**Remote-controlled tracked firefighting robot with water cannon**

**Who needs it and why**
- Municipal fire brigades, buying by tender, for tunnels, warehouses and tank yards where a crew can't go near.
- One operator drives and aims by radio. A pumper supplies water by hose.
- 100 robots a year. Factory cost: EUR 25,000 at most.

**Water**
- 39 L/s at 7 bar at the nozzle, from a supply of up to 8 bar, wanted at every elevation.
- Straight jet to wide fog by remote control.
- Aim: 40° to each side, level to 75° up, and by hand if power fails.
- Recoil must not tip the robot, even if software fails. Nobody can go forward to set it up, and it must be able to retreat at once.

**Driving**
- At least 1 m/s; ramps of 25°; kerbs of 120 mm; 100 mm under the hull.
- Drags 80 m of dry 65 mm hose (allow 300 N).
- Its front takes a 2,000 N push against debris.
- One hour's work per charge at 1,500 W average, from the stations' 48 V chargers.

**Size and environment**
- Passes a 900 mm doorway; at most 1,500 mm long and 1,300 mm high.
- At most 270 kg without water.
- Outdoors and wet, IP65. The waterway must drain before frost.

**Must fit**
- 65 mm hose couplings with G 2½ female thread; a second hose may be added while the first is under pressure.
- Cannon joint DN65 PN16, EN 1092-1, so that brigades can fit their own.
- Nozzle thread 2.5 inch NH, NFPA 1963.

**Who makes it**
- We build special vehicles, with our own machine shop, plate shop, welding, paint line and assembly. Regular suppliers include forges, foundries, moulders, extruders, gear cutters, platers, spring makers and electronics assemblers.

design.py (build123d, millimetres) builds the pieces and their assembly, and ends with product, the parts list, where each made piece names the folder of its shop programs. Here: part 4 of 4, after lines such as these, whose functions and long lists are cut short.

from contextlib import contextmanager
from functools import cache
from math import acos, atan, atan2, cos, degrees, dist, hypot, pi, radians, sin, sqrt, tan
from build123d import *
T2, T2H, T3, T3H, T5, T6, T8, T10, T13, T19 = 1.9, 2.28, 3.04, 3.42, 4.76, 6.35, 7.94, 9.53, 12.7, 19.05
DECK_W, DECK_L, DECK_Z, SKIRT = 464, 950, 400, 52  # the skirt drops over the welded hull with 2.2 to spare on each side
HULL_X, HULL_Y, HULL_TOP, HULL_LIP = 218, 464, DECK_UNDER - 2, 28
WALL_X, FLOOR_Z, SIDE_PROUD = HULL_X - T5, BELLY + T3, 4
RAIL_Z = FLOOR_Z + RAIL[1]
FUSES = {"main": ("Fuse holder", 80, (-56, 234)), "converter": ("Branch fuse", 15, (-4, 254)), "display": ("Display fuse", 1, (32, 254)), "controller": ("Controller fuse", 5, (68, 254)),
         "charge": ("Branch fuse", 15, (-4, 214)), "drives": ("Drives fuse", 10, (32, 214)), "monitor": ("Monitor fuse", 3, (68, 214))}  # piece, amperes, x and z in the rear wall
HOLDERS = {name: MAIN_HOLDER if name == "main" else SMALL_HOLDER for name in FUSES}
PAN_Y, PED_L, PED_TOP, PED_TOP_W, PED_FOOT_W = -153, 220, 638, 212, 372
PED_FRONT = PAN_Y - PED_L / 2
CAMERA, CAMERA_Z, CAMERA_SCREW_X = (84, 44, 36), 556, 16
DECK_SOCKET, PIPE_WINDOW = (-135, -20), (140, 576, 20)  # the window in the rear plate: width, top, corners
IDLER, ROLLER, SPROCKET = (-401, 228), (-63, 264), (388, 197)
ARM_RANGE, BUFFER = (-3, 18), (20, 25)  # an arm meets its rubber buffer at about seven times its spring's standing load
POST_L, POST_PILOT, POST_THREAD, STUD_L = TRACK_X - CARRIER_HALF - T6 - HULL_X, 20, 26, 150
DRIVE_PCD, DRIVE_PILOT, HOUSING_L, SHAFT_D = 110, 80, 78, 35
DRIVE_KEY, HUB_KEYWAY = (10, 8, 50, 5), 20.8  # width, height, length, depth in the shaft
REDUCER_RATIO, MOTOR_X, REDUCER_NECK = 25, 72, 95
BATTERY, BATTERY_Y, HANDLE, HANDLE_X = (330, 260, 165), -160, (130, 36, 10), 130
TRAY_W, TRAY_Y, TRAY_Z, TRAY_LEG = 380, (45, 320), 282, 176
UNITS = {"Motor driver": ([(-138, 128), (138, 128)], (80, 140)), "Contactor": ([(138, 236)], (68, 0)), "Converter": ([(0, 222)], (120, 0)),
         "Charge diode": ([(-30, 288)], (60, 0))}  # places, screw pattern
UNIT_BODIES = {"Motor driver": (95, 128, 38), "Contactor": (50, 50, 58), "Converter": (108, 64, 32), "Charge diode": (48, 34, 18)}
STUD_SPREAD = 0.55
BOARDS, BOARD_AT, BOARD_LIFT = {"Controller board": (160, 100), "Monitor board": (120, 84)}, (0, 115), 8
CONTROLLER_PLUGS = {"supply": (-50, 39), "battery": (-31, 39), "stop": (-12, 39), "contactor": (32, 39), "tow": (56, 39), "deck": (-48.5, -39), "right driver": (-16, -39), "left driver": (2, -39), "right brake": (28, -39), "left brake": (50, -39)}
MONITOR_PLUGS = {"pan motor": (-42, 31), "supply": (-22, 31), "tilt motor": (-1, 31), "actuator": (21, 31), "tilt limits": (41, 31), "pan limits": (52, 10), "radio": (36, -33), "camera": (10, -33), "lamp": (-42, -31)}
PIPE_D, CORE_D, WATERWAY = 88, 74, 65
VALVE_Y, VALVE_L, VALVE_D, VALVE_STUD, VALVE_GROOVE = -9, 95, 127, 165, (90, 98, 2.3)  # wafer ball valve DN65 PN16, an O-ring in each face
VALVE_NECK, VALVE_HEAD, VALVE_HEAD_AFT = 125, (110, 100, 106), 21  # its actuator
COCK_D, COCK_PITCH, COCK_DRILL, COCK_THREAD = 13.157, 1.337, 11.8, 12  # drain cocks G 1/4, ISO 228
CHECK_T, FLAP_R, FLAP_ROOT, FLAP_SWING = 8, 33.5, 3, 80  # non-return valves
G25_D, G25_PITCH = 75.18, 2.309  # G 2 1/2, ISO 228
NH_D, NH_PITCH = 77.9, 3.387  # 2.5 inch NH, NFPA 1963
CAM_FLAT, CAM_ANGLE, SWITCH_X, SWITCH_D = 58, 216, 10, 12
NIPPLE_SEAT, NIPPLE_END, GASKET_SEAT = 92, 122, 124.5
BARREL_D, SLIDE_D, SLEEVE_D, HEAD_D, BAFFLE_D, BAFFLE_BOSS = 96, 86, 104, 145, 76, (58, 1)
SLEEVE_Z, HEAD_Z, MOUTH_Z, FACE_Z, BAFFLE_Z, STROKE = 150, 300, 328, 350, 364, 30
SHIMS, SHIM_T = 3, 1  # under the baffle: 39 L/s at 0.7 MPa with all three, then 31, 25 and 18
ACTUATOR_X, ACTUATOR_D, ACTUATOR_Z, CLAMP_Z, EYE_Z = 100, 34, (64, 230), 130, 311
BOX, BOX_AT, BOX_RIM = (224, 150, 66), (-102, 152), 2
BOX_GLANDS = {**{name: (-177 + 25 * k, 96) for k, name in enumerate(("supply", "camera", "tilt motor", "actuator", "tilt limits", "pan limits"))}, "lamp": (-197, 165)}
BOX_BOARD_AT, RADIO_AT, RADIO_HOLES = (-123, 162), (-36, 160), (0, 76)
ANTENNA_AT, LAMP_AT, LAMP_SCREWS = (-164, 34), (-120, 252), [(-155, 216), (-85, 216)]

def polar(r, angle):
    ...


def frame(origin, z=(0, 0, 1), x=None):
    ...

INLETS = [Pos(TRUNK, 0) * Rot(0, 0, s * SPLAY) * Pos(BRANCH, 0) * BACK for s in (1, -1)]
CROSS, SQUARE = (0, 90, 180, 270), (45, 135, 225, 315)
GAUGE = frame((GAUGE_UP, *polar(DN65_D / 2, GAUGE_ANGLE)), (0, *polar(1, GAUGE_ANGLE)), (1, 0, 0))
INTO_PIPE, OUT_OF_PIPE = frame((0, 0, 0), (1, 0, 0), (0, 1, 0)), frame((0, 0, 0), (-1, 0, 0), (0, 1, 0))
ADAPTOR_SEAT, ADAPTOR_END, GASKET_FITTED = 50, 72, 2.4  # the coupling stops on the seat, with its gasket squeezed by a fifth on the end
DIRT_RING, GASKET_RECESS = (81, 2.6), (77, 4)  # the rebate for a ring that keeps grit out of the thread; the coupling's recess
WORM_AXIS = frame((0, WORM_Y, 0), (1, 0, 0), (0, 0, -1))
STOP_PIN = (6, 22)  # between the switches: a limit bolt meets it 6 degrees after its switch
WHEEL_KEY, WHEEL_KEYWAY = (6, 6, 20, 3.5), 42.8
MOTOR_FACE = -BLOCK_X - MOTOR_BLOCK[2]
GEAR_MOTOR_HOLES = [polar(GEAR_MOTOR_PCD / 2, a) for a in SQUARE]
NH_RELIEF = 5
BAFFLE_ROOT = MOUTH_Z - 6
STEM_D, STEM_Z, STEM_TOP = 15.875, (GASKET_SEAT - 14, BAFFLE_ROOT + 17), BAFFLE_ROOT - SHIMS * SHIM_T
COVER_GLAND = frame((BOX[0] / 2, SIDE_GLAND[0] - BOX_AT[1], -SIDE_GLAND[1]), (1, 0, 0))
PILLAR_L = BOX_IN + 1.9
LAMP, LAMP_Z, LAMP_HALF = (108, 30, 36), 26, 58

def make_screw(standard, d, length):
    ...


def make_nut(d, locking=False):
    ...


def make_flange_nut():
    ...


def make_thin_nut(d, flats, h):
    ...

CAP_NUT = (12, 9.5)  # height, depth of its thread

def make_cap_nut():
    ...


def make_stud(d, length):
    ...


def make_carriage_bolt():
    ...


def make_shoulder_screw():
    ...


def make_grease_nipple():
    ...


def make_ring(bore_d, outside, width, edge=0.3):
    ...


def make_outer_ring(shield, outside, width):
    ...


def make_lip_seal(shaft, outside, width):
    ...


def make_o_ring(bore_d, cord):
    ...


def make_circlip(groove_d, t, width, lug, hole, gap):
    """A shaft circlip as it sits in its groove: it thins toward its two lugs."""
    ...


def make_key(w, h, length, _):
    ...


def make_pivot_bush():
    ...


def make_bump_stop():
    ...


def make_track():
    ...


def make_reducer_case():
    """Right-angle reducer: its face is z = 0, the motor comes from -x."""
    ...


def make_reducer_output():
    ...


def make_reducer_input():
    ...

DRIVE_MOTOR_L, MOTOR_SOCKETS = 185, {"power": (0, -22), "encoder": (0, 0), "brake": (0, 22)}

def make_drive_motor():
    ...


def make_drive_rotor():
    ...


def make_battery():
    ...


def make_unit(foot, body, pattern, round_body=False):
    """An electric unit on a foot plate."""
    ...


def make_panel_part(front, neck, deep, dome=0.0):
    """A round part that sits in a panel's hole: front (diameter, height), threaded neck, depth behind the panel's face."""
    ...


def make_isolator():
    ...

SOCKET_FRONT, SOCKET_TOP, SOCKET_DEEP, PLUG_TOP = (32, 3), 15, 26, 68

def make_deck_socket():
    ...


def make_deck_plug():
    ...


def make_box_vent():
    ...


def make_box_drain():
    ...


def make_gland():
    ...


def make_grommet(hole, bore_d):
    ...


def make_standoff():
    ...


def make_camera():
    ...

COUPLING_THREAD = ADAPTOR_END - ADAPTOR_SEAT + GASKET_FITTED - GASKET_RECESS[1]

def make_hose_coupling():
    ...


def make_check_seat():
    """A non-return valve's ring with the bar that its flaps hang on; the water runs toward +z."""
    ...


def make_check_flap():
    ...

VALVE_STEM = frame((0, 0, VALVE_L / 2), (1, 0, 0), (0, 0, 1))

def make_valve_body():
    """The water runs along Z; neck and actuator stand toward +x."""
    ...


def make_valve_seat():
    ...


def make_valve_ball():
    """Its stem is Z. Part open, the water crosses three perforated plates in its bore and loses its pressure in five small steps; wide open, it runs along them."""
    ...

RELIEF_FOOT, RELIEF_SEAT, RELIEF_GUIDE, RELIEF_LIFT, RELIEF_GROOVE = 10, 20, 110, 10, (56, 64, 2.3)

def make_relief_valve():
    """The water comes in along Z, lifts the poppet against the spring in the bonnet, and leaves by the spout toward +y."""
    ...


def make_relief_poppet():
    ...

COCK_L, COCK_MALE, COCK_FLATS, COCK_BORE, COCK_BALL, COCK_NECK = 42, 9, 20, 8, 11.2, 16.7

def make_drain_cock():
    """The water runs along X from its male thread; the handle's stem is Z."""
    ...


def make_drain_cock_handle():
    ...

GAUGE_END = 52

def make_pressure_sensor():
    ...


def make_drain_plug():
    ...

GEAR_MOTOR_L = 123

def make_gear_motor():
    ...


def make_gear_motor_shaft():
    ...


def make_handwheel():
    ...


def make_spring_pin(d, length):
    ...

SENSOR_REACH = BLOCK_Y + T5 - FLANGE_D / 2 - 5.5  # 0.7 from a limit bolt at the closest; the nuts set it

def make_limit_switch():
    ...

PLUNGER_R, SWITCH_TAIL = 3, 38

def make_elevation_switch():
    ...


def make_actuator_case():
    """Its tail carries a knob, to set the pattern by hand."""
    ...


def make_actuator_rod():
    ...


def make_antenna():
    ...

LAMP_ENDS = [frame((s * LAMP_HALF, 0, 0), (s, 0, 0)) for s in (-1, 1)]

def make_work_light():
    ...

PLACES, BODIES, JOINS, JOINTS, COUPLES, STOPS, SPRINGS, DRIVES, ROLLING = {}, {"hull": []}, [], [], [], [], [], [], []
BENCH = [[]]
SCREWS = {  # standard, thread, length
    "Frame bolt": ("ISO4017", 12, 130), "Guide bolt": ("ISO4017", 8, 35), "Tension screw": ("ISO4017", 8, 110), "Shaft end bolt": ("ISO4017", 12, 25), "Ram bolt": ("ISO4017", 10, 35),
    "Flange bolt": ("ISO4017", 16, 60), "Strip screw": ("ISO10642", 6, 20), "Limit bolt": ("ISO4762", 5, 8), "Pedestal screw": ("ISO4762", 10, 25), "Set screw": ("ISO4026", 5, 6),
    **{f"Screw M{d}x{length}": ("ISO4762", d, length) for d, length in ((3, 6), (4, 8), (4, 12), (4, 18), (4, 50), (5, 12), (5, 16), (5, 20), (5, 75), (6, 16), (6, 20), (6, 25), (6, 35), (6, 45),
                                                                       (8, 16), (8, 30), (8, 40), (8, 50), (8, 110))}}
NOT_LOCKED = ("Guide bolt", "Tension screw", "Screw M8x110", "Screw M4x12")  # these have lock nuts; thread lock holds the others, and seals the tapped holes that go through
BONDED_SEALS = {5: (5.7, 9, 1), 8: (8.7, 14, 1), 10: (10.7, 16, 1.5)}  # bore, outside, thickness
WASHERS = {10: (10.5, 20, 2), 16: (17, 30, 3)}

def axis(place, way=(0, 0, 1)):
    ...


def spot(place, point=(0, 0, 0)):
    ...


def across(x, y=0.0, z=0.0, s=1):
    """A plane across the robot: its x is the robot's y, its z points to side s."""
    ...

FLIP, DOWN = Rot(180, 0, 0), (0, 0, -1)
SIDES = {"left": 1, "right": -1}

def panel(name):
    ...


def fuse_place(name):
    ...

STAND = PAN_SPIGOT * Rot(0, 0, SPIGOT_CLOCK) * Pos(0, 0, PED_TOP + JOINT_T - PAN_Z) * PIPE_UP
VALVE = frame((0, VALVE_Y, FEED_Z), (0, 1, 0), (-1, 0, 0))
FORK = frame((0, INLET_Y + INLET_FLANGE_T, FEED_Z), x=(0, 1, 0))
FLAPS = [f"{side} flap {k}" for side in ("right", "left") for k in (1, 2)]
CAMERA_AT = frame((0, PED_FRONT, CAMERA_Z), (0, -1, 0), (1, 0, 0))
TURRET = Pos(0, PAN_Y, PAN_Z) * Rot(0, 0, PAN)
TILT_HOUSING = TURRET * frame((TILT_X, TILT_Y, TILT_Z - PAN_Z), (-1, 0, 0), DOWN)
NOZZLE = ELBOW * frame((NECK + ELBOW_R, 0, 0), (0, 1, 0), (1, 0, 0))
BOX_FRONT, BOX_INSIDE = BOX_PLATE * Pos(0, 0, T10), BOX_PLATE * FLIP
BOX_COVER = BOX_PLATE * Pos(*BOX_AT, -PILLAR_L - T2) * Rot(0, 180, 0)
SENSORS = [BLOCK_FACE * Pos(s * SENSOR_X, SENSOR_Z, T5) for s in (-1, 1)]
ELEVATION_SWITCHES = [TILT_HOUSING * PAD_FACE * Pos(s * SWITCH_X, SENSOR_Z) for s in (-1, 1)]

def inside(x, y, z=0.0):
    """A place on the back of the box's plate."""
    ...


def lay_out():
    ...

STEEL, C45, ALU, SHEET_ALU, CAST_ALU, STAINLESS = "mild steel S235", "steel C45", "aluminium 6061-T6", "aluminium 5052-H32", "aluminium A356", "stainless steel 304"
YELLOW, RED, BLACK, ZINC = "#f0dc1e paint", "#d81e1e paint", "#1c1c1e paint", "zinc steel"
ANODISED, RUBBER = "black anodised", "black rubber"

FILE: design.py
MADE = {(STEEL, YELLOW): ["Hull floor", "Rim bar", "Deck lug", "Floor rail", "Deck", "Ram stem", "Ram arm", "Ram brace", "Ram cap", "Ram disc", "Ram backing",
                          "Pedestal", "Pedestal front", "Pedestal rear", "Arm tube", "Frame post"],
        ("structural steel S355", YELLOW): ["Hull side", "Ram plate", "Carrier", "Spine", "Swing arm", "Idler fork"],
        (STEEL, BLACK): ["Camera bracket"],
        (STEEL, ZINC): ["Battery strap", "Hub washer", "Wheel boss"],
        (C45, ZINC): ["Wheel axle", "Sprocket hub"], ("alloy steel 42CrMo4", "blackened steel"): ["Drive shaft"],
        ("stainless steel 303", "stainless steel"): ["Pivot sleeve", "Worm coupling", "Nozzle stem"], ("stainless steel 420", "stainless steel"): ["Worm"], (STAINLESS, "stainless steel"): ["Nozzle spider"],
        ("spring steel", ZINC): ["Suspension spring"], ("phosphor bronze", "bronze"): ["Worm wheel"], ("acetal (POM)", "black plastic"): ["Slide strip"],
        (ALU, ANODISED): ["Sprocket", "Sprocket disc", "Sprocket spacer", "Road wheel", "Idler wheel", "Drive housing", "Motor block", "Worm cap", "Nozzle barrel", "Nozzle sleeve", "Nozzle baffle", "Actuator clamp", "Frame spacer", "Pipe saddle"],
        (ALU, "grey anodised aluminium"): ["Inlet adaptor", "Pipe ferrule", "Box pillar"], (ALU, "#d81e1e anodised"): ["Swivel spigot", "Swivel cap"],
        (ALU, RED): ["Swivel housing", "Sensor plate", "Switch plate", "Box plate"], (ALU, BLACK): ["Nozzle nipple"], (ALU, YELLOW): ["Inlet flange"],
        (SHEET_ALU, RED): ["Box cover", "Box end"], (SHEET_ALU, BLACK): ["Lamp bracket"], (SHEET_ALU, "aluminium"): ["Electrics tray", "Battery tray"],
        (CAST_ALU, RED): ["Monitor stand", "Twin inlet", "Riser", "Waterway loop", "Outlet elbow"], (CAST_ALU, YELLOW): ["Feed elbow"],
        ("rubber NR", RUBBER): ["Road tyre", "Idler tyre"], ("foam", "black foam"): ["Deck gasket", "Box gasket", "Battery pad"], ("rubber EPDM", RUBBER): ["Nozzle gasket"],
        ("FR4", "green"): ["Controller board", "Monitor board"]}


def thread(male, d, pitch, place, z0, z1):
    return {"male": male, "d": d, "pitch": pitch, "from": spot(place, (0, 0, z0)), "to": spot(place, (0, 0, z1))}


HERE = Location()
PLANNED_THREADS = {"Nozzle nipple": [thread(True, NH_D, NH_PITCH, HERE, NIPPLE_END, NIPPLE_SEAT + NH_RELIEF)], "Nozzle barrel": [thread(False, NH_D, NH_PITCH, HERE, NIPPLE_SEAT, GASKET_SEAT - 6)],
                   "Nozzle stem": [thread(True, 10, 1.5, HERE, STEM_Z[1], STEM_TOP + 2.5)], "Nozzle baffle": [thread(False, 10, 1.5, HERE, BAFFLE_ROOT, BAFFLE_ROOT + 23)]}
BOUGHT = {}  # name: (entry for the product, what builds it)


def buy(name, sold_as, build, material=None, finish=None, grams=None, threads=None):
    entry = {"bought": sold_as, "material": material, "finish": finish, "grams": grams, "threads": threads}
    BOUGHT[name] = ({key: value for key, value in entry.items() if value}, build)


SCREW_FINISH = {"Pedestal screw": "blackened steel", "Flange bolt": "blackened steel", "Frame bolt": YELLOW}
for _name, _size in SCREWS.items():
    buy(_name, "%s M%dx%d A2" % _size + ("" if _name in NOT_LOCKED else ", thread lock"), lambda size=_size: make_screw(*size), STAINLESS, SCREW_FINISH.get(_name, "stainless steel"))
for _name, _sold_as, (_bore, _land, _outside, _width), _grams in (("Wheel bearing", "ball bearing 6204-2RS, 20 x 47 x 14, sealed and greased for life", (20, 28.6, 47, 14), (36, 70)), ("Worm bearing", "BEARING 6201", (12, 18.4, 32, 10), None),
                                                                ("Drive bearing", "ball bearing 6207-2RS, 35 x 72 x 17", (35, 47, 72, 17), (100, 190)),
                                                                ("Swivel bearing", "thin section bearing 80 x 100 x 10, four-point, sealed 2RS, 11 kN radial, 27 kN axial", (80, 87, 100, 10), (62, 90))):
    buy(f"{_name} inner ring", _sold_as, lambda size=(_bore, _land, _width): make_ring(*size), _grams and "bearing steel", "ground steel", _grams and _grams[0])
    buy(f"{_name} outer ring", _sold_as, lambda size=(_land, _outside, _width): make_outer_ring(*size), _grams and "bearing steel", "ground steel", _grams and _grams[1])
for _name, _d, _pitch, _flats, _h in (("Panel nut M12", 12, 1.5, 15, 5), ("Panel nut M22", 22, 1.5, 27, 6), ("Panel nut M24", 24, 1.5, 29, 6), ("Panel nut M28", 28, 1.5, 34, 6),
                                      ("Panel nut M40", 40, 1.5, 46, 7), ("Gland nut", 16, 1.5, 20, 5), ("Limit switch nut", 8, 1, 13, 4), ("Elevation switch nut", SWITCH_D, 1, 17, 4)):
    buy(_name, f"lock nut M{_d} x {_pitch}, {_flats} across flats", lambda size=(_d, _flats, _h): make_thin_nut(*size), "brass", "nickel", threads=[thread(False, _d, _pitch, HERE, 0, _h)])
for _name, _sold_as, _size, _finish, _grams in (("Breather", "membrane breather vent M12, IP68", ((17, 7), 12, 14), "black plastic", 4),
                                                ("Emergency stop button", "emergency stop button, 40 mm mushroom head, twist release, 2 NC, IP65", ((29.5, 11), 22, 47, 40), "red plastic", 60),
                                                ("Charging socket", "charging socket 54.6 V 15 A with cap, IP67", ((34, 16), 24, 32), "black plastic", 45),
                                                ("Towing socket", "panel socket 24 V 5 A, two poles, with cap, IP67", ((30, 14), 22, 28), "black plastic", 25),
                                                ("Charge display", "battery charge display 48 V, IP65", ((37, 5), 28, 36), "black plastic", 30)):
    buy(_name, _sold_as, lambda size=_size: make_panel_part(*size), "PA6", _finish, _grams, [thread(True, _size[1], 1.5, HERE, 0, -13)])
buy("Isolator", "battery isolator switch 48 V 100 A, IP66", make_isolator, "PA6", "red plastic", 120, [thread(True, 22, 1.5, HERE, 0, -13)])
for _d, _size in BONDED_SEALS.items():
    buy(f"Bonded seal M{_d}", "bonded seal M%d, %g x %g x %g, nitrile" % (_d, *_size), lambda size=_size: make_ring(*size, 0.1), "steel", ZINC)
for _name, _d, _finish in (("Deck washer", 10, None), ("Pedestal washer", 10, "blackened steel"), ("Flange washer", 16, "blackened steel")):
    buy(_name, f"ISO7089 M{_d} A2", lambda size=WASHERS[_d]: make_ring(*size, 0.1), STAINLESS, _finish)
buy("Valve nut", "ISO4032 M16 A2, thread lock", lambda: make_nut(16), STAINLESS, "stainless steel")
buy("Valve stud", f"ROD M16x{VALVE_STUD} A2, thread lock", lambda: make_stud(16, VALVE_STUD), STAINLESS, "stainless steel")
buy("Flow shim", "shim ring 10 x 16 x 1, stainless, DIN 988", lambda: make_ring(10, 16, SHIM_T, 0.05), STAINLESS, "stainless steel")
buy("Camera nut", "ISO10511 M4", lambda: make_nut(4, True))
buy("Sprocket nut", "ISO7040 M8", lambda: make_nut(8, True))
buy("Fork nut", "ISO7040 M10", lambda: make_nut(10, True))
buy("Stem nut", "ISO7040 M10", lambda: make_nut(10, True), STAINLESS, "stainless steel")
buy("Guide nut", "ISO7040 M8", lambda: make_nut(8, True))
buy("Tension lock nut", "ISO4035 M8", lambda: make_thin_nut(8, 13, 4), STAINLESS, "stainless steel")
buy("Tension cap nut", "low cap nut M8, DIN 917, A2, high-strength thread lock", make_cap_nut, STAINLESS, "stainless steel", 10, [thread(False, 8, 1.25, HERE, 0, CAP_NUT[1])])
buy("Fork bolt", "carriage bolt M10 x 40, DIN 603, class 4.6, zinc plated", make_carriage_bolt, "steel", ZINC, 31, [thread(True, 10, 1.5, HERE, -40, -14)])
buy("Frame stud", f"ROD M12x{STUD_L} A2, thread lock", lambda: make_stud(12, STUD_L), STAINLESS, "stainless steel")
buy("Ram nut", "hexagon weld nut M10, DIN 929", lambda: make_thin_nut(10, 17, 8), "mild steel", YELLOW, 10, [thread(False, 10, 1.5, HERE, 0, 8)])
buy("Deck screw", "low-head shoulder screw 8 x 6, M6 x 8, A2, thread lock", make_shoulder_screw, STAINLESS, "blackened steel", 7, [thread(True, 6, 1, HERE, 0, -8)])
buy("Grease nipple", "grease nipple M6, DIN 71412 A, straight", make_grease_nipple, ZINC, ZINC, 3.1, [thread(True, 6, 1, HERE, -5.5, 0)])
for _name, _finish in (("Axle nut", "blackened steel"), ("Frame nut", YELLOW)):
    buy(_name, "serrated flange nut M12, class 8, zinc plated, DIN 6923", make_flange_nut, "steel", _finish, 19, [thread(False, 12, 1.75, HERE, 0, 12)])
buy("Pivot bush", "flanged plain bush 20 x 23 x 21.5, flange 30, plastic", make_pivot_bush, "acetal (POM)", "grey plastic", 4)
buy("Bump stop", "rubber buffer %d x %d with stud M6 x 18" % BUFFER, make_bump_stop, "rubber NR", RUBBER, 15, [thread(True, 6, 1, HERE, 0, -18)])
buy("Rubber track", "rubber track belt 148 x 60 x 38, steel cord, flame-retardant", make_track, "rubber NR", "#38383a rubber", 8000)
buy("Drive key", "parallel key DIN6885 A 10 x 8 x 50, steel C45", lambda: make_key(*DRIVE_KEY), C45, "steel")
buy("Wheel key", "parallel key DIN6885 A 6 x 6 x 20, steel C45", lambda: make_key(*WHEEL_KEY), C45, "steel")
buy("Drive circlip", "shaft circlip DIN 471 35 x 1.5", lambda: make_circlip(33, 1.5, 3.9, 5.6, 2.5, 5), "spring steel", "blackened steel")
buy("Swivel circlip", "shaft circlip DIN 471 80 x 2.5", lambda: make_circlip(76.5, 2.5, 7.4, 8.6, 3, 9.3), "spring steel", "blackened steel")
buy("Drive seal", "radial lip seal 45 x 72 x 8, NBR", lambda: make_lip_seal(45, 72, 8), "rubber NBR", RUBBER, 25)
buy("Worm seal", "radial lip seal 12 x 22 x 7, NBR", lambda: make_lip_seal(12, 22, 7), "rubber NBR", RUBBER, 3)
buy("Port O-ring", "ORING 75x3", lambda: make_o_ring(75, 3))
buy("Swivel O-ring", "ORING 73x3", lambda: make_o_ring(73, 3))
buy("Sleeve O-ring", "ORING 81x3", lambda: make_o_ring(81, 3))
buy("Dirt ring", "ORING 81x3", lambda: make_o_ring(DIRT_RING[0], 3))
buy("Relief O-ring", "ORING 56x3", lambda: make_o_ring(RELIEF_GROOVE[0], 3))
buy("Housing O-ring", "ORING 125x3", lambda: make_o_ring(125, 3))
_reducer, _motor = "right-angle hollow-shaft reducer 25:1, 200 N m, bore 35", "brushless servo motor 48 V 1000 W, 3000 rpm, 3.2 N m, with encoder and 24 V spring brake 4 N m"
_neck = frame((-REDUCER_NECK, 0, T5 - MOTOR_X), (-1, 0, 0), (0, 1, 0))
buy("Reducer case", _reducer, make_reducer_case, "aluminium", "grey paint", 3900,
    [thread(False, 8, 1.25, Pos(polar(DRIVE_PCD / 2, 60 * k)), 0, -16) for k in range(6)] + [thread(False, 6, 1, _neck * Pos(polar(45, a)), 0, -16) for a in SQUARE])
buy("Reducer output", _reducer, make_reducer_output, "steel", "steel", 1500)
buy("Reducer input", _reducer, make_reducer_input, "steel", "steel", 400)
buy("Drive motor", _motor, make_drive_motor, "aluminium", BLACK, 3950)
buy("Drive motor rotor", _motor, make_drive_rotor, "steel", "steel", 140)
buy("Battery", "lithium battery pack 48 V 40 Ah with protection board, thermistor and two handles", make_battery, "steel", "blue paint", 16000)
buy("Motor driver", "brushless servo driver 48 V, 30 A lasting, 70 A peak, CAN", lambda: make_unit((95, 152), UNIT_BODIES["Motor driver"], UNITS["Motor driver"][1]), "aluminium", ANODISED, 600)
buy("Contactor", "DC contactor 100 A, coil 24 V, with precharge resistor", lambda: make_unit((80, 50), UNIT_BODIES["Contactor"], UNITS["Contactor"][1], True), "PA6", "black plastic", 350)
for _name, (_part, _amps, _) in FUSES.items():
    buy(_part, f"panel fuse holder with gasket and screw cap, IP67, with cartridge fuse {_amps} A 80 V DC", lambda size=HOLDERS[_name]: make_panel_part(*size), "PA6", "black plastic",
        150 if _name == "main" else 30, [thread(True, HOLDERS[_name][1], 1.5, HERE, 0, -13)])
buy("Charge diode", "ideal diode module 60 V 20 A", lambda: make_unit((72, 34), UNIT_BODIES["Charge diode"], UNITS["Charge diode"][1]), "aluminium", ANODISED, 60)
buy("Deck socket", "circular panel socket M24, 14 poles, 10 A, with its gasket, IP67", make_deck_socket, "PA6", "black plastic", 30, [thread(True, 24, 1.5, HERE, 0, -13), thread(True, 22, 1, HERE, SOCKET_TOP, SOCKET_FRONT[1])])
buy("Deck plug", "circular plug, 14 poles, 10 A, keyed, with a boot for three leads, IP67", make_deck_plug, "PA6", "black plastic", 45, [thread(False, 22, 1, HERE, SOCKET_FRONT[1] + 2, SOCKET_TOP)])
buy("Box vent", "membrane breather vent M12 with its O-ring, IP68", make_box_vent, "PA6", "black plastic", 3, [thread(True, 12, 1.5, HERE, 0, -7)])
buy("Box drain", "drain and breather plug M8 x 1, IP66", make_box_drain, "stainless steel", "stainless steel", 8, [thread(True, 8, 1, HERE, 0, -9)])
buy("Converter", "DC converter 48 V to 24 V 15 A, fused", lambda: make_unit((132, 64), UNIT_BODIES["Converter"], UNITS["Converter"][1]), "aluminium", "aluminium", 400)
buy("Radio", "radio link for commands and video, 24 V, CAN", lambda: make_unit((40, 86), (40, 64, 22), RADIO_HOLES), "aluminium", ANODISED, 90)
buy("Antenna", "whip antenna with bulkhead foot M8 x 1", make_antenna, "TPE", "black plastic", 20, [thread(True, 8, 1, HERE, 0, -10)])
buy("Cable gland", "GLAND M16", make_gland, finish="black plastic")  # set in thread sealant
buy("Grommet", "rubber grommet for a 10 mm hole, bore 4.4", lambda: make_grommet(10, 4.4), "rubber EPDM", RUBBER)
buy("Harness grommet", "rubber grommet for a 38 mm hole, bore 30", lambda: make_grommet(38, 30), "rubber EPDM", RUBBER)
buy("Board standoff", "hexagon standoff M3 x 8, male and female", make_standoff, "brass", "brass", 1.5, [thread(True, 3, 0.5, HERE, 0, -4.5), thread(False, 3, 0.5, HERE, BOARD_LIFT, BOARD_LIFT - 6)])
buy("Camera", "camera 120 degrees with two lamps, 24 V, IP68", make_camera, "aluminium", BLACK, 180,
    [thread(False, 4, 0.7, frame((s * CAMERA[0] / 2, 0, 17), (s, 0, 0)), 0, -8) for s in (-1, 1)])
buy("Work light", "LED work light 24 V 12 W, IP67", make_work_light, "aluminium", BLACK, 210, [thread(False, 6, 1, end, 0, -15) for end in LAMP_ENDS])
buy("Hose coupling", "fire hose coupling 65 mm, female thread 2.5 inch BSP", make_hose_coupling, "aluminium", "grey anodised aluminium", 380, [thread(False, G25_D, G25_PITCH, HERE, 0, COUPLING_THREAD)])
buy("Coupling gasket", "flat sealing ring 65 x 77 x 3, EPDM", lambda: make_ring(WATERWAY, GASKET_RECESS[0], 3), "rubber EPDM", RUBBER)
_valve = "dual-plate check valve insert DN65, 16 bar, spring-closed, with EPDM seals"
buy("Check valve seat", _valve, make_check_seat, "acetal (POM)", "black plastic", 35)
buy("Check valve flap", _valve, make_check_flap, "stainless steel 316", "stainless steel", 18)
_valve = ("wafer ball control valve DN65 PN16, stainless, with anti-cavitation trim; modulating actuator 24 V 40 W, 60 N m, CAN, two cam contacts and their terminals, "
          "shuts by itself without power, IP67")
buy("Valve body", _valve, make_valve_body, "stainless steel 316", BLACK, 5800)
buy("Valve seat", _valve, make_valve_seat, "PTFE", "white plastic", 30)
buy("Valve ball", _valve, make_valve_ball, "stainless steel 316", "stainless steel", 2200)
buy("Valve O-ring", "ORING 90x3", lambda: make_o_ring(VALVE_GROOVE[0], 3))
_valve = "intake relief valve for fire appliances, DN50, square flange; opens at 8.5 bar, passes 30 L/s at 9.5"
buy("Relief valve", _valve, make_relief_valve, "aluminium", "grey anodised aluminium", 950)
buy("Relief poppet", _valve, make_relief_poppet, "stainless steel 316", "stainless steel", 150)
_valve = "mini ball valve G1/4, male to female, T handle, 15 bar, with thread sealant"
buy("Drain cock", _valve, make_drain_cock, "brass", "nickel", 62, [thread(True, COCK_D, COCK_PITCH, Rot(0, 90, 0), -COCK_L / 2, COCK_MALE - COCK_L / 2)])
buy("Drain cock handle", _valve, make_drain_cock_handle, "brass", "black plastic", 7)
buy("Pressure sensor", "pressure transmitter 0 to 16 bar, 24 V, 4 to 20 mA, taper thread M10 x 1 with sealant, IP67", make_pressure_sensor, "stainless steel 316", "stainless steel", 45, [thread(True, 10, 1, HERE, 2, -8)])
buy("Drain plug", "screw plug M16x1.5 with hexagon head and sealing ring", make_drain_plug, "stainless steel", RED, 30, [thread(True, 16, 1.5, HERE, 0, -12)])
_motor = "planetary gear motor 42 mm, 24 V, 210 rpm, 2.2 N m, encoder, suppressed, IP67"
buy("Gear motor", _motor, make_gear_motor, "steel", BLACK, 720, [thread(False, 4, 0.7, Pos(p), 0, -8) for p in GEAR_MOTOR_HOLES])
buy("Gear motor shaft", _motor, make_gear_motor_shaft, C45, "steel", 12)
buy("Handwheel", "star handwheel 54 mm, bore 12, cross-drilled", make_handwheel, "PA6-GF30", "black plastic", 40)
buy("Handwheel pin", "spring pin ISO 8752 4 x 20", lambda: make_spring_pin(4, 20), "stainless steel", "stainless steel")
buy("Stop pin", "spring pin ISO 8752 6 x 22", lambda: make_spring_pin(*STOP_PIN), "stainless steel", "stainless steel")
buy("Limit switch", "inductive proximity switch M8 x 1, range 3 mm, 24 V, NPN, IP67", make_limit_switch, "stainless steel", "stainless steel", 15, [thread(True, 8, 1, HERE, 10, -SENSOR_REACH)])
buy("Elevation switch", "plunger limit switch M12 x 1, domed, snap action, 1 NO, 24 V 3 A, IP67", make_elevation_switch, "stainless steel", "stainless steel", 30, [thread(True, SWITCH_D, 1, HERE, 0, SWITCH_TAIL - 6)])
_motor = "in-line linear actuator 24 V, 500 N, 6 mm/s, stroke 30, end switches and potentiometer, IP67"
buy("Pattern actuator", _motor, make_actuator_case, "aluminium", BLACK, 380)
buy("Pattern actuator rod", _motor, make_actuator_rod, "stainless steel", "blackened steel", 110)


def folder(name):
    return name.lower().replace(" ", "_")


def copies(name):
    piece = BOUGHT[name][1]() if name in BOUGHT else globals()[f"make_{folder(name)}"]()
    return [place * piece for place in PLACES[name]]


# ---------------------------------------------------------------- wiring
# Rails
#   48 V: battery, 40 Ah, 80 A fuse, isolator; 10 mm2. Behind the contactor it feeds the two track drivers (6 mm2, 24 A each at rated torque, 60 A peak).
#     Branches, each fused within 150 mm of its stud: converter 15 A (2.5 mm2), charge display 1 A (0.75 mm2), charging socket 15 A (2.5 mm2) with a diode that keeps its pins dead.
#   24 V: converter, 15 A, live whenever the isolator is on. Three fuses split it on its way to the controller board; all seven are in the rear wall:
#     own, 5 A: its regulator and, through the stop loop, the contactor coil, the brakes, the track drivers' torque-off inputs and the drive relay's coil;
#     drives, 10 A, through the drive relay: pan, tilt and pattern bridges (8 A peak together) and the water valve (1.7 A);
#     monitor, 3 A: the monitor board's regulator, radio, camera, work light and limit switches. Each lead that leaves the box has a resettable fuse of its own.
#   3.3 V: a regulator on each board, for its controller, the encoders and the potentiometer.
# Loads and inputs
#   track motors: their drivers, by 4 x 2.5 mm2; encoders: the drivers' inputs; the drivers hang on the controller board's CAN bus.
#   track brakes (0.5 A each) and contactor coil (0.4 A): three low-side outputs of the controller board.
#   stop loop: it supplies these outputs and the drive relay. When it opens the contactor drops, the brakes close, the monitor's drives lose their rail and the valve shuts, whatever the controllers do.
#     In series: the stop button; the valve's first cam contact, bridged by the 27 degree switch; its second cam contact, bridged by the 44 degree switch. A cam contact opens just past its step.
#     So the valve can't open further than the elevation allows, and the nozzle can't come down further than the valve allows. A loose switch or a broken lead counts as a low nozzle.
#   towing socket: 24 V from outside lifts both brakes through diodes, and reaches nothing else.
#   pan motor, tilt motor (3.5 A peak) and pattern actuator (1 A): three bridges on the monitor board, each by one cable with its encoder or potentiometer.
#   water valve: the drives' rail and CAN; pressure sensor: the controller board's 4 to 20 mA input; both by their leads from the deck's plug. The hull's lean: an accelerometer on that board.
#   heat: the battery's thermistor, one on the controller board and the sensor in the monitor board's controller; the radio warns at 55 C in the hull and 70 C in the box.
#   four limit switches: inputs of the monitor board, on which both axes find their zero before the valve may open; work light (0.5 A): its low-side output; camera and radio: its 24 V, with video and CAN.
# On each board no two sockets are alike, but the pairs for the left and right driver and brake, which have the same pins.
CABLES = []
UP, FORE, AFT = (0, 0, 1), (0, -1, 0), (0, 1, 0)


def cable(d, colour, *points):
    """Points (body, position) or (body, position, direction); without a direction the cable runs smoothly through."""
    through = []
    for k, (body, at, *way) in enumerate(points):
        if not way:
            way = [(Vector(at) - Vector(points[k - 1][1])).normalized() + (Vector(points[k + 1][1]) - Vector(at)).normalized()]
        through.append([body, [round(v, 2) for v in at], [round(v, 3) for v in Vector(way[0]).normalized()]])
    CABLES.append({"d": d, "finish": f"{colour} rubber", "through": through})


def via(body, place, at, way=None):
    return (body, spot(place, at), axis(place, way)) if way else (body, spot(place, at))


def in_hull(*points):
    return [("hull", point) for point in points]


def terminal(name, pole, way, k=0):
    """The stud of a unit on the tray; pole -1 is its right one."""
    (x, y), (w, _, h) = UNITS[name][0][k], UNIT_BODIES[name]
    return "hull", (x + pole * STUD_SPREAD * w / 2, y, TRAY_Z + h + 8), way


def controller_plug(name, way):
    return via("hull", Pos(*BOARD_AT, TRAY_Z + BOARD_LIFT), (*CONTROLLER_PLUGS[name], 1.6), way)


def wire_hull():
    def battery(x, way):
        return "hull", (x, BATTERY_Y + BATTERY[1] / 2 + 18, RAIL_Z + T2 + 125), way

    def behind_panel(name, deep, way, x=0):
        return via("hull", panel(name), (x, 0, -deep), way)

    def fuse(name, pole, way):
        """Pole -1 is fed."""
        _, neck, deep = HOLDERS[name]
        return via("hull", fuse_place(name), (0, -pole * neck / 4, -deep), way)

    cable(7, "red", battery(-18, AFT), *in_hull((-44, 26, 290), (-82, 52, 346), (-96, 170, 350), (-80, 318, 314), (-62, 356, 250)), fuse("main", -1, UP))
    cable(7, "red", fuse("main", 1, DOWN), *in_hull((-70, 368, 275)), behind_panel("isolator", 56, UP, -5))
    cable(7, "red", behind_panel("isolator", 56, DOWN, 5), *in_hull((-50, 350, 335), (30, 300, 378), (100, 252, 386)), terminal("Contactor", -1, DOWN))
    cable(6, "red", terminal("Contactor", 1, UP), *in_hull((158, 185, 382)), terminal("Motor driver", 1, DOWN, 1))
    cable(6, "red", terminal("Contactor", 1, UP), *in_hull((110, 205, 385), (0, 172, 386), (-75, 140, 378)), terminal("Motor driver", 1, DOWN, 0))
    cable(6, "black", terminal("Motor driver", -1, UP, 1), *in_hull((90, 85, 365), (45, 32, 310)), battery(18, FORE))
    cable(6, "black", terminal("Motor driver", -1, UP, 0), *in_hull((-140, 80, 376), (-60, 28, 372), (-4, 24, 300)), battery(6, FORE))
    cable(5, "red", behind_panel("isolator", 56, DOWN, 5), *in_hull((-40, 372, 278)), fuse("converter", -1, UP))
    cable(3.5, "red", fuse("converter", 1, DOWN), *in_hull((8, 360, 288), (22, 300, 340), (29, 248, 352)), terminal("Converter", 1, DOWN))
    cable(3.5, "black", terminal("Converter", -1, UP), *in_hull((-10, 180, 352), (14, 110, 360), (20, 30, 320)), battery(12, FORE))
    cable(3.5, "red", fuse("converter", 1, DOWN), *in_hull((14, 396, 254)), fuse("display", -1, UP))
    cable(2.5, "red", fuse("display", 1, DOWN), *in_hull((56, 378, 286), (120, 382, 300)), behind_panel("display", 36, UP, -4))
    cable(2.5, "black", behind_panel("display", 36, DOWN, 4), *in_hull((145, 370, 325), (70, 312, 358), (-10, 250, 352)), terminal("Converter", -1, DOWN))
    cable(5, "red", fuse("main", 1, DOWN), *in_hull((-30, 374, 226)), fuse("charge", -1, UP))
    cable(3.5, "red", fuse("charge", 1, DOWN), *in_hull((-14, 362, 246), (-34, 338, 310), (-42, 310, 336)), terminal("Charge diode", -1, DOWN))
    cable(3.5, "red", terminal("Charge diode", 1, UP), *in_hull((0, 316, 332), (62, 384, 310)), behind_panel("socket", 32, UP, -5))
    cable(3.5, "black", behind_panel("socket", 32, DOWN, 5), *in_hull((90, 340, 318), (86, 250, 338), (74, 120, 345), (35, 38, 288)), battery(-6, FORE))
    cable(3.5, "red", ("hull", (54, 226, TRAY_Z + 20), (1, 0, 0)), *in_hull((78, 258, 304), (76, 326, 298), (50, 356, 228)), fuse("drives", -1, UP))
    cable(3.5, "red", fuse("drives", -1, DOWN), *in_hull((50, 396, 208)), fuse("monitor", -1, UP))
    cable(3.5, "red", fuse("monitor", -1, DOWN), *in_hull((74, 394, 228)), fuse("controller", -1, UP))
    for k, name in enumerate(("drives", "monitor", "controller")):
        cable(3, "red", fuse(name, 1, DOWN), *in_hull((36 + 10 * k, 358, 262 + 6 * k), (30 + 6 * k, 318, 314), (-8 + 5 * k, 232, 342), (-44 + 4 * k, 178, 334)), controller_plug("supply", DOWN))
    cable(3.5, "black", ("hull", (-54, 226, TRAY_Z + 20), (-1, 0, 0)), *in_hull((-82, 204, 320), (-64, 170, 340)), controller_plug("supply", DOWN))
    cable(3, "grey", battery(0, AFT), *in_hull((-14, 22, 290), (-24, 60, 328), (-30, 126, 328)), controller_plug("battery", DOWN))
    cable(4, "grey", behind_panel("stop", 47, DOWN), *in_hull((-3, 300, 322), (-10, 196, 334)), controller_plug("stop", DOWN))
    cable(5, "grey", behind_panel("tow", 28, DOWN), *in_hull((-125, 365, 304), (-40, 328, 312), (14, 285, 326), (50, 190, 340)), controller_plug("tow", DOWN))
    cable(4, "grey", controller_plug("contactor", UP), *in_hull((46, 170, 322), (80, 220, 316)), ("hull", (113, 236, TRAY_Z + 30), (1, 0, 0)))
    cable(10, "black", controller_plug("deck", UP), *in_hull((-46, 52, 346), (-14, -10, 340), (40, -90, 320), (62, -190, 318), (0, -262, 318), (-76, -200, 318), (-100, -100, 318), (-128, -36, 326)),
          ("hull", (*DECK_SOCKET, DECK_Z - SOCKET_DEEP), UP))  # a loop on the battery: the deck lifts 500 on it
    for side, s in SIDES.items():
        def motor(name):
            return via("hull", across(s * WALL_X, *SPROCKET, s) * _neck, (*MOTOR_SOCKETS[name], DRIVE_MOTOR_L + 12), UP)

        def driver(x, z=19):
            return "hull", (s * x, 64, TRAY_Z + z), AFT

        x = HULL_X - MOTOR_X
        cable(10, "orange", motor("power"), *in_hull((s * (x + 26), 12, 235), (s * 170, 14, 275)), driver(168))
        cable(5, "green", motor("encoder"), *in_hull((s * x, 25, 230), (s * 142, 28, 280)), driver(140))
        cable(4, "grey", motor("brake"), *in_hull((s * (x - 28), 35, 230), (s * 90, 30, 305), (32 + s * 22, 54, 328)), controller_plug(f"{side} brake", DOWN))
        cable(4, "grey", controller_plug(f"{side} driver", UP), *in_hull((s * 30 - 8, 58, 318), (s * 90, 38, 314)), driver(112))

def wire_monitor():
    def turret(*points):
        return [via("turret", TURRET, point) for point in points]

    def monitor_plug(name, way=DOWN):
        return via("turret", inside(*BOX_BOARD_AT), (*MONITOR_PLUGS[name], BOARD_LIFT + 1.6), way)

    def into_box(name, aside=0.0):
        (x, y), (u, v) = BOX_GLANDS[name], MONITOR_PLUGS[name]
        plug, leg = (BOX_BOARD_AT[0] + u, BOX_BOARD_AT[1] - v), 26
        crest = min(leg + dist((x, y), plug) / 2, 56)
        return [via("turret", BOX_FRONT, (x, y + aside, 28), DOWN), via("turret", inside(x, y + aside, leg), (0, 0, 0), UP), via("turret", inside((x + plug[0]) / 2, (y + plug[1]) / 2 + aside), (0, 0, crest)),
                via("turret", inside(*plug, leg), (0, 0, 0), DOWN), monitor_plug(name)]

    def gear_motor(at, way):
        return via("turret", at * WORM_AXIS, (21 * way[0], 21 * way[1], MOTOR_FACE - GEAR_MOTOR_L + 16), way)

    def deck_plug(x, y):
        return "hull", (DECK_SOCKET[0] + x, DECK_SOCKET[1] + y, DECK_Z + PLUG_TOP), UP

    rear, side_gland = PED_FRONT + PED_L, BOX_COVER * COVER_GLAND
    cable(8, "black", deck_plug(0, 4), *in_hull((-133, -10, 570), (-138, 10, 660)), *turret((-152, 20, -75), (-174, 8, 45)), *into_box("supply"))
    cable(6, "black", deck_plug(-4, -4), *in_hull((-154, -34, 516), (-186, -24, 535)), via("hull", VALVE * VALVE_STEM, (VALVE_HEAD_AFT - VALVE_HEAD[2] / 2, -30, VALVE_NECK + 65), (1, 0, 0)))
    for k, place in enumerate(ELEVATION_SWITCHES):
        cable(4, "black", via("turret", place, (0, 0, SWITCH_TAIL), UP), *turret((-92 - 6 * k, 14, -58 - 14 * k)), *in_hull((-150 - 8 * k, -50, 690), (-176 - 10 * k, 30, 630)),
              via("hull", VALVE * VALVE_STEM, (10, -VALVE_HEAD[1] / 2, VALVE_NECK + 50 + 14 * k), AFT))
    cable(4, "black", deck_plug(5, -4), *in_hull((-116, -12, 590), (-60, 22, 650), (-14, 26, 656)), via("hull", STAND * GAUGE, (0, 0, GAUGE_END), DOWN))
    cable(4, "black", via("hull", CAMERA_AT, (0, 0, 8), DOWN), via("hull", CAMERA_AT, (0, 0, -10), DOWN), *in_hull((-44, -220, 558), (-100, -150, 575)),
          ("hull", (-72, rear - 10, 605), AFT), ("hull", (-72, rear + 10, 605), AFT), *in_hull((-112, 10, 665)), *turret((-130, 22, -75), (-150, 18, 45)), *into_box("camera"))
    cable(5, "black", gear_motor(TURRET, (-1, 0, 0)), *turret((-250, 84, 95), (-272, 120, 160)), via("turret", side_gland, (0, 0, 28), DOWN), via("turret", side_gland, (0, 0, -12), DOWN),
          via("turret", inside(-172, 158), (0, 0, 48)), monitor_plug("pan motor"))
    cable(5, "black", gear_motor(TILT_HOUSING, (0, -1, 0)), *turret((-108, -125, 150), (-112, -45, 98), (-125, 20, 94)), *into_box("tilt motor"))
    cable(5, "black", via("nozzle", NOZZLE, (ACTUATOR_X, ACTUATOR_D / 2, ACTUATOR_Z[0] + 12), AFT), via("nozzle", NOZZLE, (80, 82, 60)), via("nozzle", NOZZLE, (10, 54, 40)), *turret((-64, -80, 70), (-94, -10, 94)),
          *into_box("actuator"))  # its bow over the actuator pays out as the nozzle comes down to its stop
    for k, place in enumerate(SENSORS):
        cable(3, "black", via("turret", TILT_HOUSING * place, (0, 0, 15), UP), *turret((-72, -262 + 6 * k, 5), (-72 - 4 * k, -205, 52), (-66, -80, 86 + 4 * k), (-74, 0, 94 + 4 * k)), *into_box("tilt limits", 4 * k - 2))
        cable(3, "black", via("turret", TURRET * place, (0, 0, 15), UP), *turret((-30, 132 - 5 * k, -15), (-74, 108, 38 + 4 * k), (-76, 66, 58 + 4 * k), (-58, 40, 86 + 4 * k)), *into_box("pan limits", 4 * k - 2))
    cable(4, "black", via("turret", BOX_FRONT, (LAMP_AT[0] - 42, LAMP_AT[1] - 13, LAMP_Z + 10), FORE), via("turret", BOX_FRONT, (LAMP_AT[0] - 60, LAMP_AT[1] - 56, LAMP_Z + 26)), *into_box("lamp"))
    cable(4, "grey", monitor_plug("radio", UP), via("turret", inside(RADIO_AT[0] - 28, RADIO_AT[1] + 16), (0, 0, 50)), via("turret", inside(*RADIO_AT), (-11, 0, 30), DOWN))
    cable(2.8, "black", via("turret", inside(ANTENNA_AT[0], BOX_AT[1] + BOX[1] / 2 - 10), (0, 0, PILLAR_L + T2 - ANTENNA_AT[1]), AFT), via("turret", inside(-140, 196), (0, 0, 52)),
          via("turret", inside(-62, 186), (0, 0, 56)), via("turret", inside(*RADIO_AT), (11, 0, 30), DOWN))


wire_hull()
wire_monitor()


if __name__ == "__main__":
    lay_out()
    assembly = Compound(children=[
        *copies("Hull floor"),  # Hull floor
        *copies("Floor rail"),  # Floor rail
        *copies("Hull side"),  # Hull side
        *copies("Ram backing"),  # Ram backing
        *copies("Deck lug"),  # Deck lug
        *copies("Rim bar"),  # Rim bar
        *copies("Frame post"),  # Frame post
        *copies("Ram stem"),  # Ram stem
        *copies("Ram plate"),  # Ram plate
        *copies("Ram nut"),  # Ram nut
        *copies("Ram arm"),  # Ram arm
        *copies("Ram brace"),  # Ram brace
        *copies("Ram cap"),  # Ram cap
        *copies("Ram disc"),  # Ram disc
        *copies("Bonded seal M10"),  # Bonded seal M10
        *copies("Ram bolt"),  # Ram bolt
        *copies("Frame stud"),  # Frame stud
        *copies("Carrier"),  # Carrier
        *copies("Frame spacer"),  # Frame spacer
        *copies("Spine"),  # Spine
        *copies("Slide strip"),  # Slide strip
        *copies("Strip screw"),  # Strip screw
        *copies("Wheel boss"),  # Wheel boss
        *copies("Bump stop"),  # Bump stop
        *copies("Tension screw"),  # Tension screw
        *copies("Tension lock nut"),  # Tension lock nut
        *copies("Tension cap nut"),  # Tension cap nut
        *copies("Idler fork"),  # Idler fork
        *copies("Guide bolt"),  # Guide bolt
        *copies("Guide nut"),  # Guide nut
        *copies("Fork bolt"),  # Fork bolt
        *copies("Fork nut"),  # Fork nut
        *copies("Wheel axle"),  # Wheel axle
        *copies("Wheel bearing outer ring"),  # Wheel bearing outer ring
        *copies("Wheel bearing inner ring"),  # Wheel bearing inner ring
        *copies("Road wheel"),  # Road wheel
        *copies("Road tyre"),  # Road tyre
        *copies("Axle nut"),  # Axle nut
        *copies("Idler wheel"),  # Idler wheel
        *copies("Idler tyre"),  # Idler tyre
        *copies("Frame nut"),  # Frame nut
        *copies("Swing arm"),  # Swing arm
        *copies("Arm tube"),  # Arm tube
        *copies("Pivot bush"),  # Pivot bush
        *copies("Pivot sleeve"),  # Pivot sleeve
        *copies("Suspension spring"),  # Suspension spring
        *copies("Frame bolt"),  # Frame bolt
        *copies("Reducer case"),  # Reducer case
        *copies("Reducer output"),  # Reducer output
        *copies("Reducer input"),  # Reducer input
        *copies("Drive motor"),  # Drive motor
        *copies("Drive motor rotor"),  # Drive motor rotor
        *copies("Screw M6x25"),  # Screw M6x25
        *copies("Drive housing"),  # Drive housing
        *copies("Housing O-ring"),  # Housing O-ring
        *copies("Drive bearing outer ring"),  # Drive bearing outer ring
        *copies("Drive bearing inner ring"),  # Drive bearing inner ring
        *copies("Drive shaft"),  # Drive shaft
        *copies("Drive circlip"),  # Drive circlip
        *copies("Drive seal"),  # Drive seal
        *copies("Drive key"),  # Drive key
        *copies("Bonded seal M8"),  # Bonded seal M8
        *copies("Screw M8x30"),  # Screw M8x30
        *copies("Sprocket hub"),  # Sprocket hub
        *copies("Sprocket"),  # Sprocket
        *copies("Sprocket spacer"),  # Sprocket spacer
        *copies("Sprocket disc"),  # Sprocket disc
        *copies("Screw M8x110"),  # Screw M8x110
        *copies("Sprocket nut"),  # Sprocket nut
        *copies("Hub washer"),  # Hub washer
        *copies("Shaft end bolt"),  # Shaft end bolt
        *copies("Rubber track"),  # Rubber track
        *copies("Electrics tray"),  # Electrics tray
        *copies("Motor driver"),  # Motor driver
        *copies("Screw M4x8"),  # Screw M4x8
        *copies("Contactor"),  # Contactor
        *copies("Fuse holder"),  # Fuse holder
        *copies("Converter"),  # Converter
        *copies("Branch fuse"),  # Branch fuse
        *copies("Display fuse"),  # Display fuse
        *copies("Controller fuse"),  # Controller fuse
        *copies("Drives fuse"),  # Drives fuse
        *copies("Monitor fuse"),  # Monitor fuse
        *copies("Charge diode"),  # Charge diode
        *copies("Board standoff"),  # Board standoff
        *copies("Controller board"),  # Controller board
        *copies("Screw M3x6"),  # Screw M3x6
        *copies("Screw M6x16"),  # Screw M6x16
        *copies("Breather"),  # Breather
        *copies("Panel nut M12"),  # Panel nut M12
        *copies("Towing socket"),  # Towing socket
        *copies("Panel nut M22"),  # Panel nut M22
        *copies("Isolator"),  # Isolator
        *copies("Emergency stop button"),  # Emergency stop button
        *copies("Charging socket"),  # Charging socket
        *copies("Panel nut M24"),  # Panel nut M24
        *copies("Charge display"),  # Charge display
        *copies("Panel nut M28"),  # Panel nut M28
        *copies("Panel nut M40"),  # Panel nut M40
        *copies("Battery tray"),  # Battery tray
        *copies("Battery"),  # Battery
        *copies("Battery pad"),  # Battery pad
        *copies("Battery strap"),  # Battery strap
        *copies("Deck gasket"),  # Deck gasket
        *copies("Deck washer"),  # Deck washer
        *copies("Deck"),  # Deck
        *copies("Deck socket"),  # Deck socket
        *copies("Pipe saddle"),  # Pipe saddle
        *copies("Screw M8x16"),  # Screw M8x16
        *copies("Deck screw"),  # Deck screw
        *copies("Pedestal"),  # Pedestal
        *copies("Pedestal front"),  # Pedestal front
        *copies("Pedestal rear"),  # Pedestal rear
        *copies("Feed elbow"),  # Feed elbow
        *copies("Valve body"),  # Valve body
        *copies("Valve seat"),  # Valve seat
        *copies("Valve ball"),  # Valve ball
        *copies("Valve O-ring"),  # Valve O-ring
        *copies("Twin inlet"),  # Twin inlet
        *copies("Inlet flange"),  # Inlet flange
        *copies("Port O-ring"),  # Port O-ring
        *copies("Valve stud"),  # Valve stud
        *copies("Valve nut"),  # Valve nut
        *copies("Flange washer"),  # Flange washer
        *copies("Relief valve"),  # Relief valve
        *copies("Relief poppet"),  # Relief poppet
        *copies("Relief O-ring"),  # Relief O-ring
        *copies("Drain cock"),  # Drain cock
        *copies("Drain cock handle"),  # Drain cock handle
        *copies("Pipe ferrule"),  # Pipe ferrule
        *copies("Monitor stand"),  # Monitor stand
        *copies("Flange bolt"),  # Flange bolt
        *copies("Pressure sensor"),  # Pressure sensor
        *copies("Pedestal screw"),  # Pedestal screw
        *copies("Pedestal washer"),  # Pedestal washer
        *copies("Screw M8x40"),  # Screw M8x40
        *copies("Check valve seat"),  # Check valve seat
        *copies("Check valve flap"),  # Check valve flap
        *copies("Inlet adaptor"),  # Inlet adaptor
        *copies("Screw M6x20"),  # Screw M6x20
        *copies("Coupling gasket"),  # Coupling gasket
        *copies("Dirt ring"),  # Dirt ring
        *copies("Hose coupling"),  # Hose coupling
        *copies("Deck plug"),  # Deck plug
        *copies("Harness grommet"),  # Harness grommet
        *copies("Grommet"),  # Grommet
        *copies("Camera bracket"),  # Camera bracket
        *copies("Screw M4x12"),  # Screw M4x12
        *copies("Camera nut"),  # Camera nut
        *copies("Camera"),  # Camera
        *copies("Swivel spigot"),  # Swivel spigot
        *copies("Limit bolt"),  # Limit bolt
        *copies("Swivel housing"),  # Swivel housing
        *copies("Stop pin"),  # Stop pin
        *copies("Grease nipple"),  # Grease nipple
        *copies("Worm bearing outer ring"),  # Worm bearing outer ring
        *copies("Worm bearing inner ring"),  # Worm bearing inner ring
        *copies("Swivel bearing outer ring"),  # Swivel bearing outer ring
        *copies("Swivel bearing inner ring"),  # Swivel bearing inner ring
        *copies("Wheel key"),  # Wheel key
        *copies("Worm wheel"),  # Worm wheel
        *copies("Swivel circlip"),  # Swivel circlip
        *copies("Swivel O-ring"),  # Swivel O-ring
        *copies("Swivel cap"),  # Swivel cap
        *copies("Worm"),  # Worm
        *copies("Worm cap"),  # Worm cap
        *copies("Worm seal"),  # Worm seal
        *copies("Screw M4x18"),  # Screw M4x18
        *copies("Handwheel"),  # Handwheel
        *copies("Handwheel pin"),  # Handwheel pin
        *copies("Gear motor"),  # Gear motor
        *copies("Gear motor shaft"),  # Gear motor shaft
        *copies("Worm coupling"),  # Worm coupling
        *copies("Set screw"),  # Set screw
        *copies("Motor block"),  # Motor block
        *copies("Screw M4x50"),  # Screw M4x50
        *copies("Screw M5x75"),  # Screw M5x75
        *copies("Sensor plate"),  # Sensor plate
        *copies("Limit switch"),  # Limit switch
        *copies("Limit switch nut"),  # Limit switch nut
        *copies("Switch plate"),  # Switch plate
        *copies("Elevation switch"),  # Elevation switch
        *copies("Elevation switch nut"),  # Elevation switch nut
        *copies("Riser"),  # Riser
        *copies("Waterway loop"),  # Waterway loop
        *copies("Drain plug"),  # Drain plug
        *copies("Outlet elbow"),  # Outlet elbow
        *copies("Nozzle nipple"),  # Nozzle nipple
        *copies("Screw M6x35"),  # Screw M6x35
        *copies("Nozzle gasket"),  # Nozzle gasket
        *copies("Nozzle barrel"),  # Nozzle barrel
        *copies("Nozzle spider"),  # Nozzle spider
        *copies("Nozzle stem"),  # Nozzle stem
        *copies("Stem nut"),  # Stem nut
        *copies("Sleeve O-ring"),  # Sleeve O-ring
        *copies("Flow shim"),  # Flow shim
        *copies("Nozzle baffle"),  # Nozzle baffle
        *copies("Actuator clamp"),  # Actuator clamp
        *copies("Pattern actuator"),  # Pattern actuator
        *copies("Pattern actuator rod"),  # Pattern actuator rod
        *copies("Nozzle sleeve"),  # Nozzle sleeve
        *copies("Screw M8x50"),  # Screw M8x50
        *copies("Screw M6x45"),  # Screw M6x45
        *copies("Box plate"),  # Box plate
        *copies("Box pillar"),  # Box pillar
        *copies("Bonded seal M5"),  # Bonded seal M5
        *copies("Screw M5x16"),  # Screw M5x16
        *copies("Screw M5x20"),  # Screw M5x20
        *copies("Cable gland"),  # Cable gland
        *copies("Box vent"),  # Box vent
        *copies("Monitor board"),  # Monitor board
        *copies("Radio"),  # Radio
        *copies("Lamp bracket"),  # Lamp bracket
        *copies("Work light"),  # Work light
        *copies("Box gasket"),  # Box gasket
        *copies("Box cover"),  # Box cover
        *copies("Box end"),  # Box end
        *copies("Box drain"),  # Box drain
        *copies("Gland nut"),  # Gland nut
        *copies("Antenna"),  # Antenna
        *copies("Screw M5x12"),  # Screw M5x12
    ])

    product = {
        "name": "Tracked firefighting robot with water monitor",
        "yearly": 100,
        "pieces": {**{name: {"folder": folder(name), "material": material, "finish": finish, **({"threads": PLANNED_THREADS[name]} if name in PLANNED_THREADS else {})}
                      for (material, finish), names in MADE.items() for name in names},
                   **{name: entry for name, (entry, _) in BOUGHT.items()}},
        "bodies": BODIES, "joins": JOINS, "joints": JOINTS, "stops": STOPS, "couples": COUPLES, "springs": SPRINGS, "drives": DRIVES, "cables": CABLES, "order": BENCH[0],
        "rolls": {"along": (0, -1, 0), "wheels": ROLLING, "driven_by": "left wheel 2"},
        "tools": [{"on": "Nozzle sleeve-1", "at": spot(NOZZLE, (0, 0, FACE_Z)), "payload_kg": 1.5}],  # the water in the nozzle
        "show": [{"move": {"left drive": 360, "right drive": 360, "tilt": 10}, "seconds": 1.5}, {"move": {"valve": 90, **{flap: FLAP_SWING for flap in FLAPS}}, "seconds": 0.7},
                 {"move": {"pan": -60, "pattern": STROKE}, "seconds": 1.3}, {"move": {"pan": 15, "tilt": 30}, "seconds": 1.3}, {"move": {"valve": 45, "pan": 0, "tilt": 10}, "seconds": 0.8},
                 {"move": {"tilt": -35, "pattern": 0}, "seconds": 1}, {"move": {"valve": 0, **{flap: 0 for flap in FLAPS}}, "seconds": 0.6}, {"move": {"tilt": 0}, "seconds": 0.6}],
        # Recoil, 1,460 N at 39 L/s and 0.7 MPa, rocks the robot on its last road wheels with F x (0.781 cos e - 0.492 sin e); its weight holds 540 N m. The valve's opening is set by the elevation,
        # wet or dry, and the stop loop holds it to that: Kv 31 below 30 degrees (21 L/s from 8 bar), Kv 47 from 30 (27 L/s), wide open from 45. That gives 330 N m at most, a margin of 1.65,
        # and 1.4 at the 9.5 bar to which the relief valve holds the inlet; fewer shims add 15% at most to the level jet. The controller closes it further on a slope and while hose is dragged; the pressure sensor only checks it.
        # The valve shuts when the hull pitches 6 degrees beyond the slope read with the water off, when the sensor or the radio falls silent, and when its rail is cut.
        "spec": {"grams": 210000,
                 "size": [1306, 776, 1130], "volts": 48, "watts": 1500, "run_hours": 1, "ip": 65, "use": "vehicle, outdoor, wet",
                 "loads": [{"on": "Nozzle barrel-1", "newtons": 1600, "way": axis(NOZZLE, DOWN), "at": spot(NOZZLE, (0, 0, MOUTH_Z))}, {"on": "Ram disc-1", "newtons": 2000, "way": (0, 1, 0)},
                           {"in": "Waterway loop-1", "bar": 8}],
                 "flows": [{"of": "water", "bar": 8, "in": spot(FORK * inlet * OUT_OF_PIPE, (0, 0, ADAPTOR_END + 15)), "out": spot(NOZZLE, (BAFFLE_D / 2 + 3, 0, MOUTH_Z + 6)),
                            "open": {"valve": 90, **{flap: FLAP_SWING for flap in flaps}}, "shut": {"valve": 0, **{flap: FLAP_SWING for flap in flaps}}}
                           for inlet, flaps in zip(INLETS, (FLAPS[:2], FLAPS[2:]))]},
    }
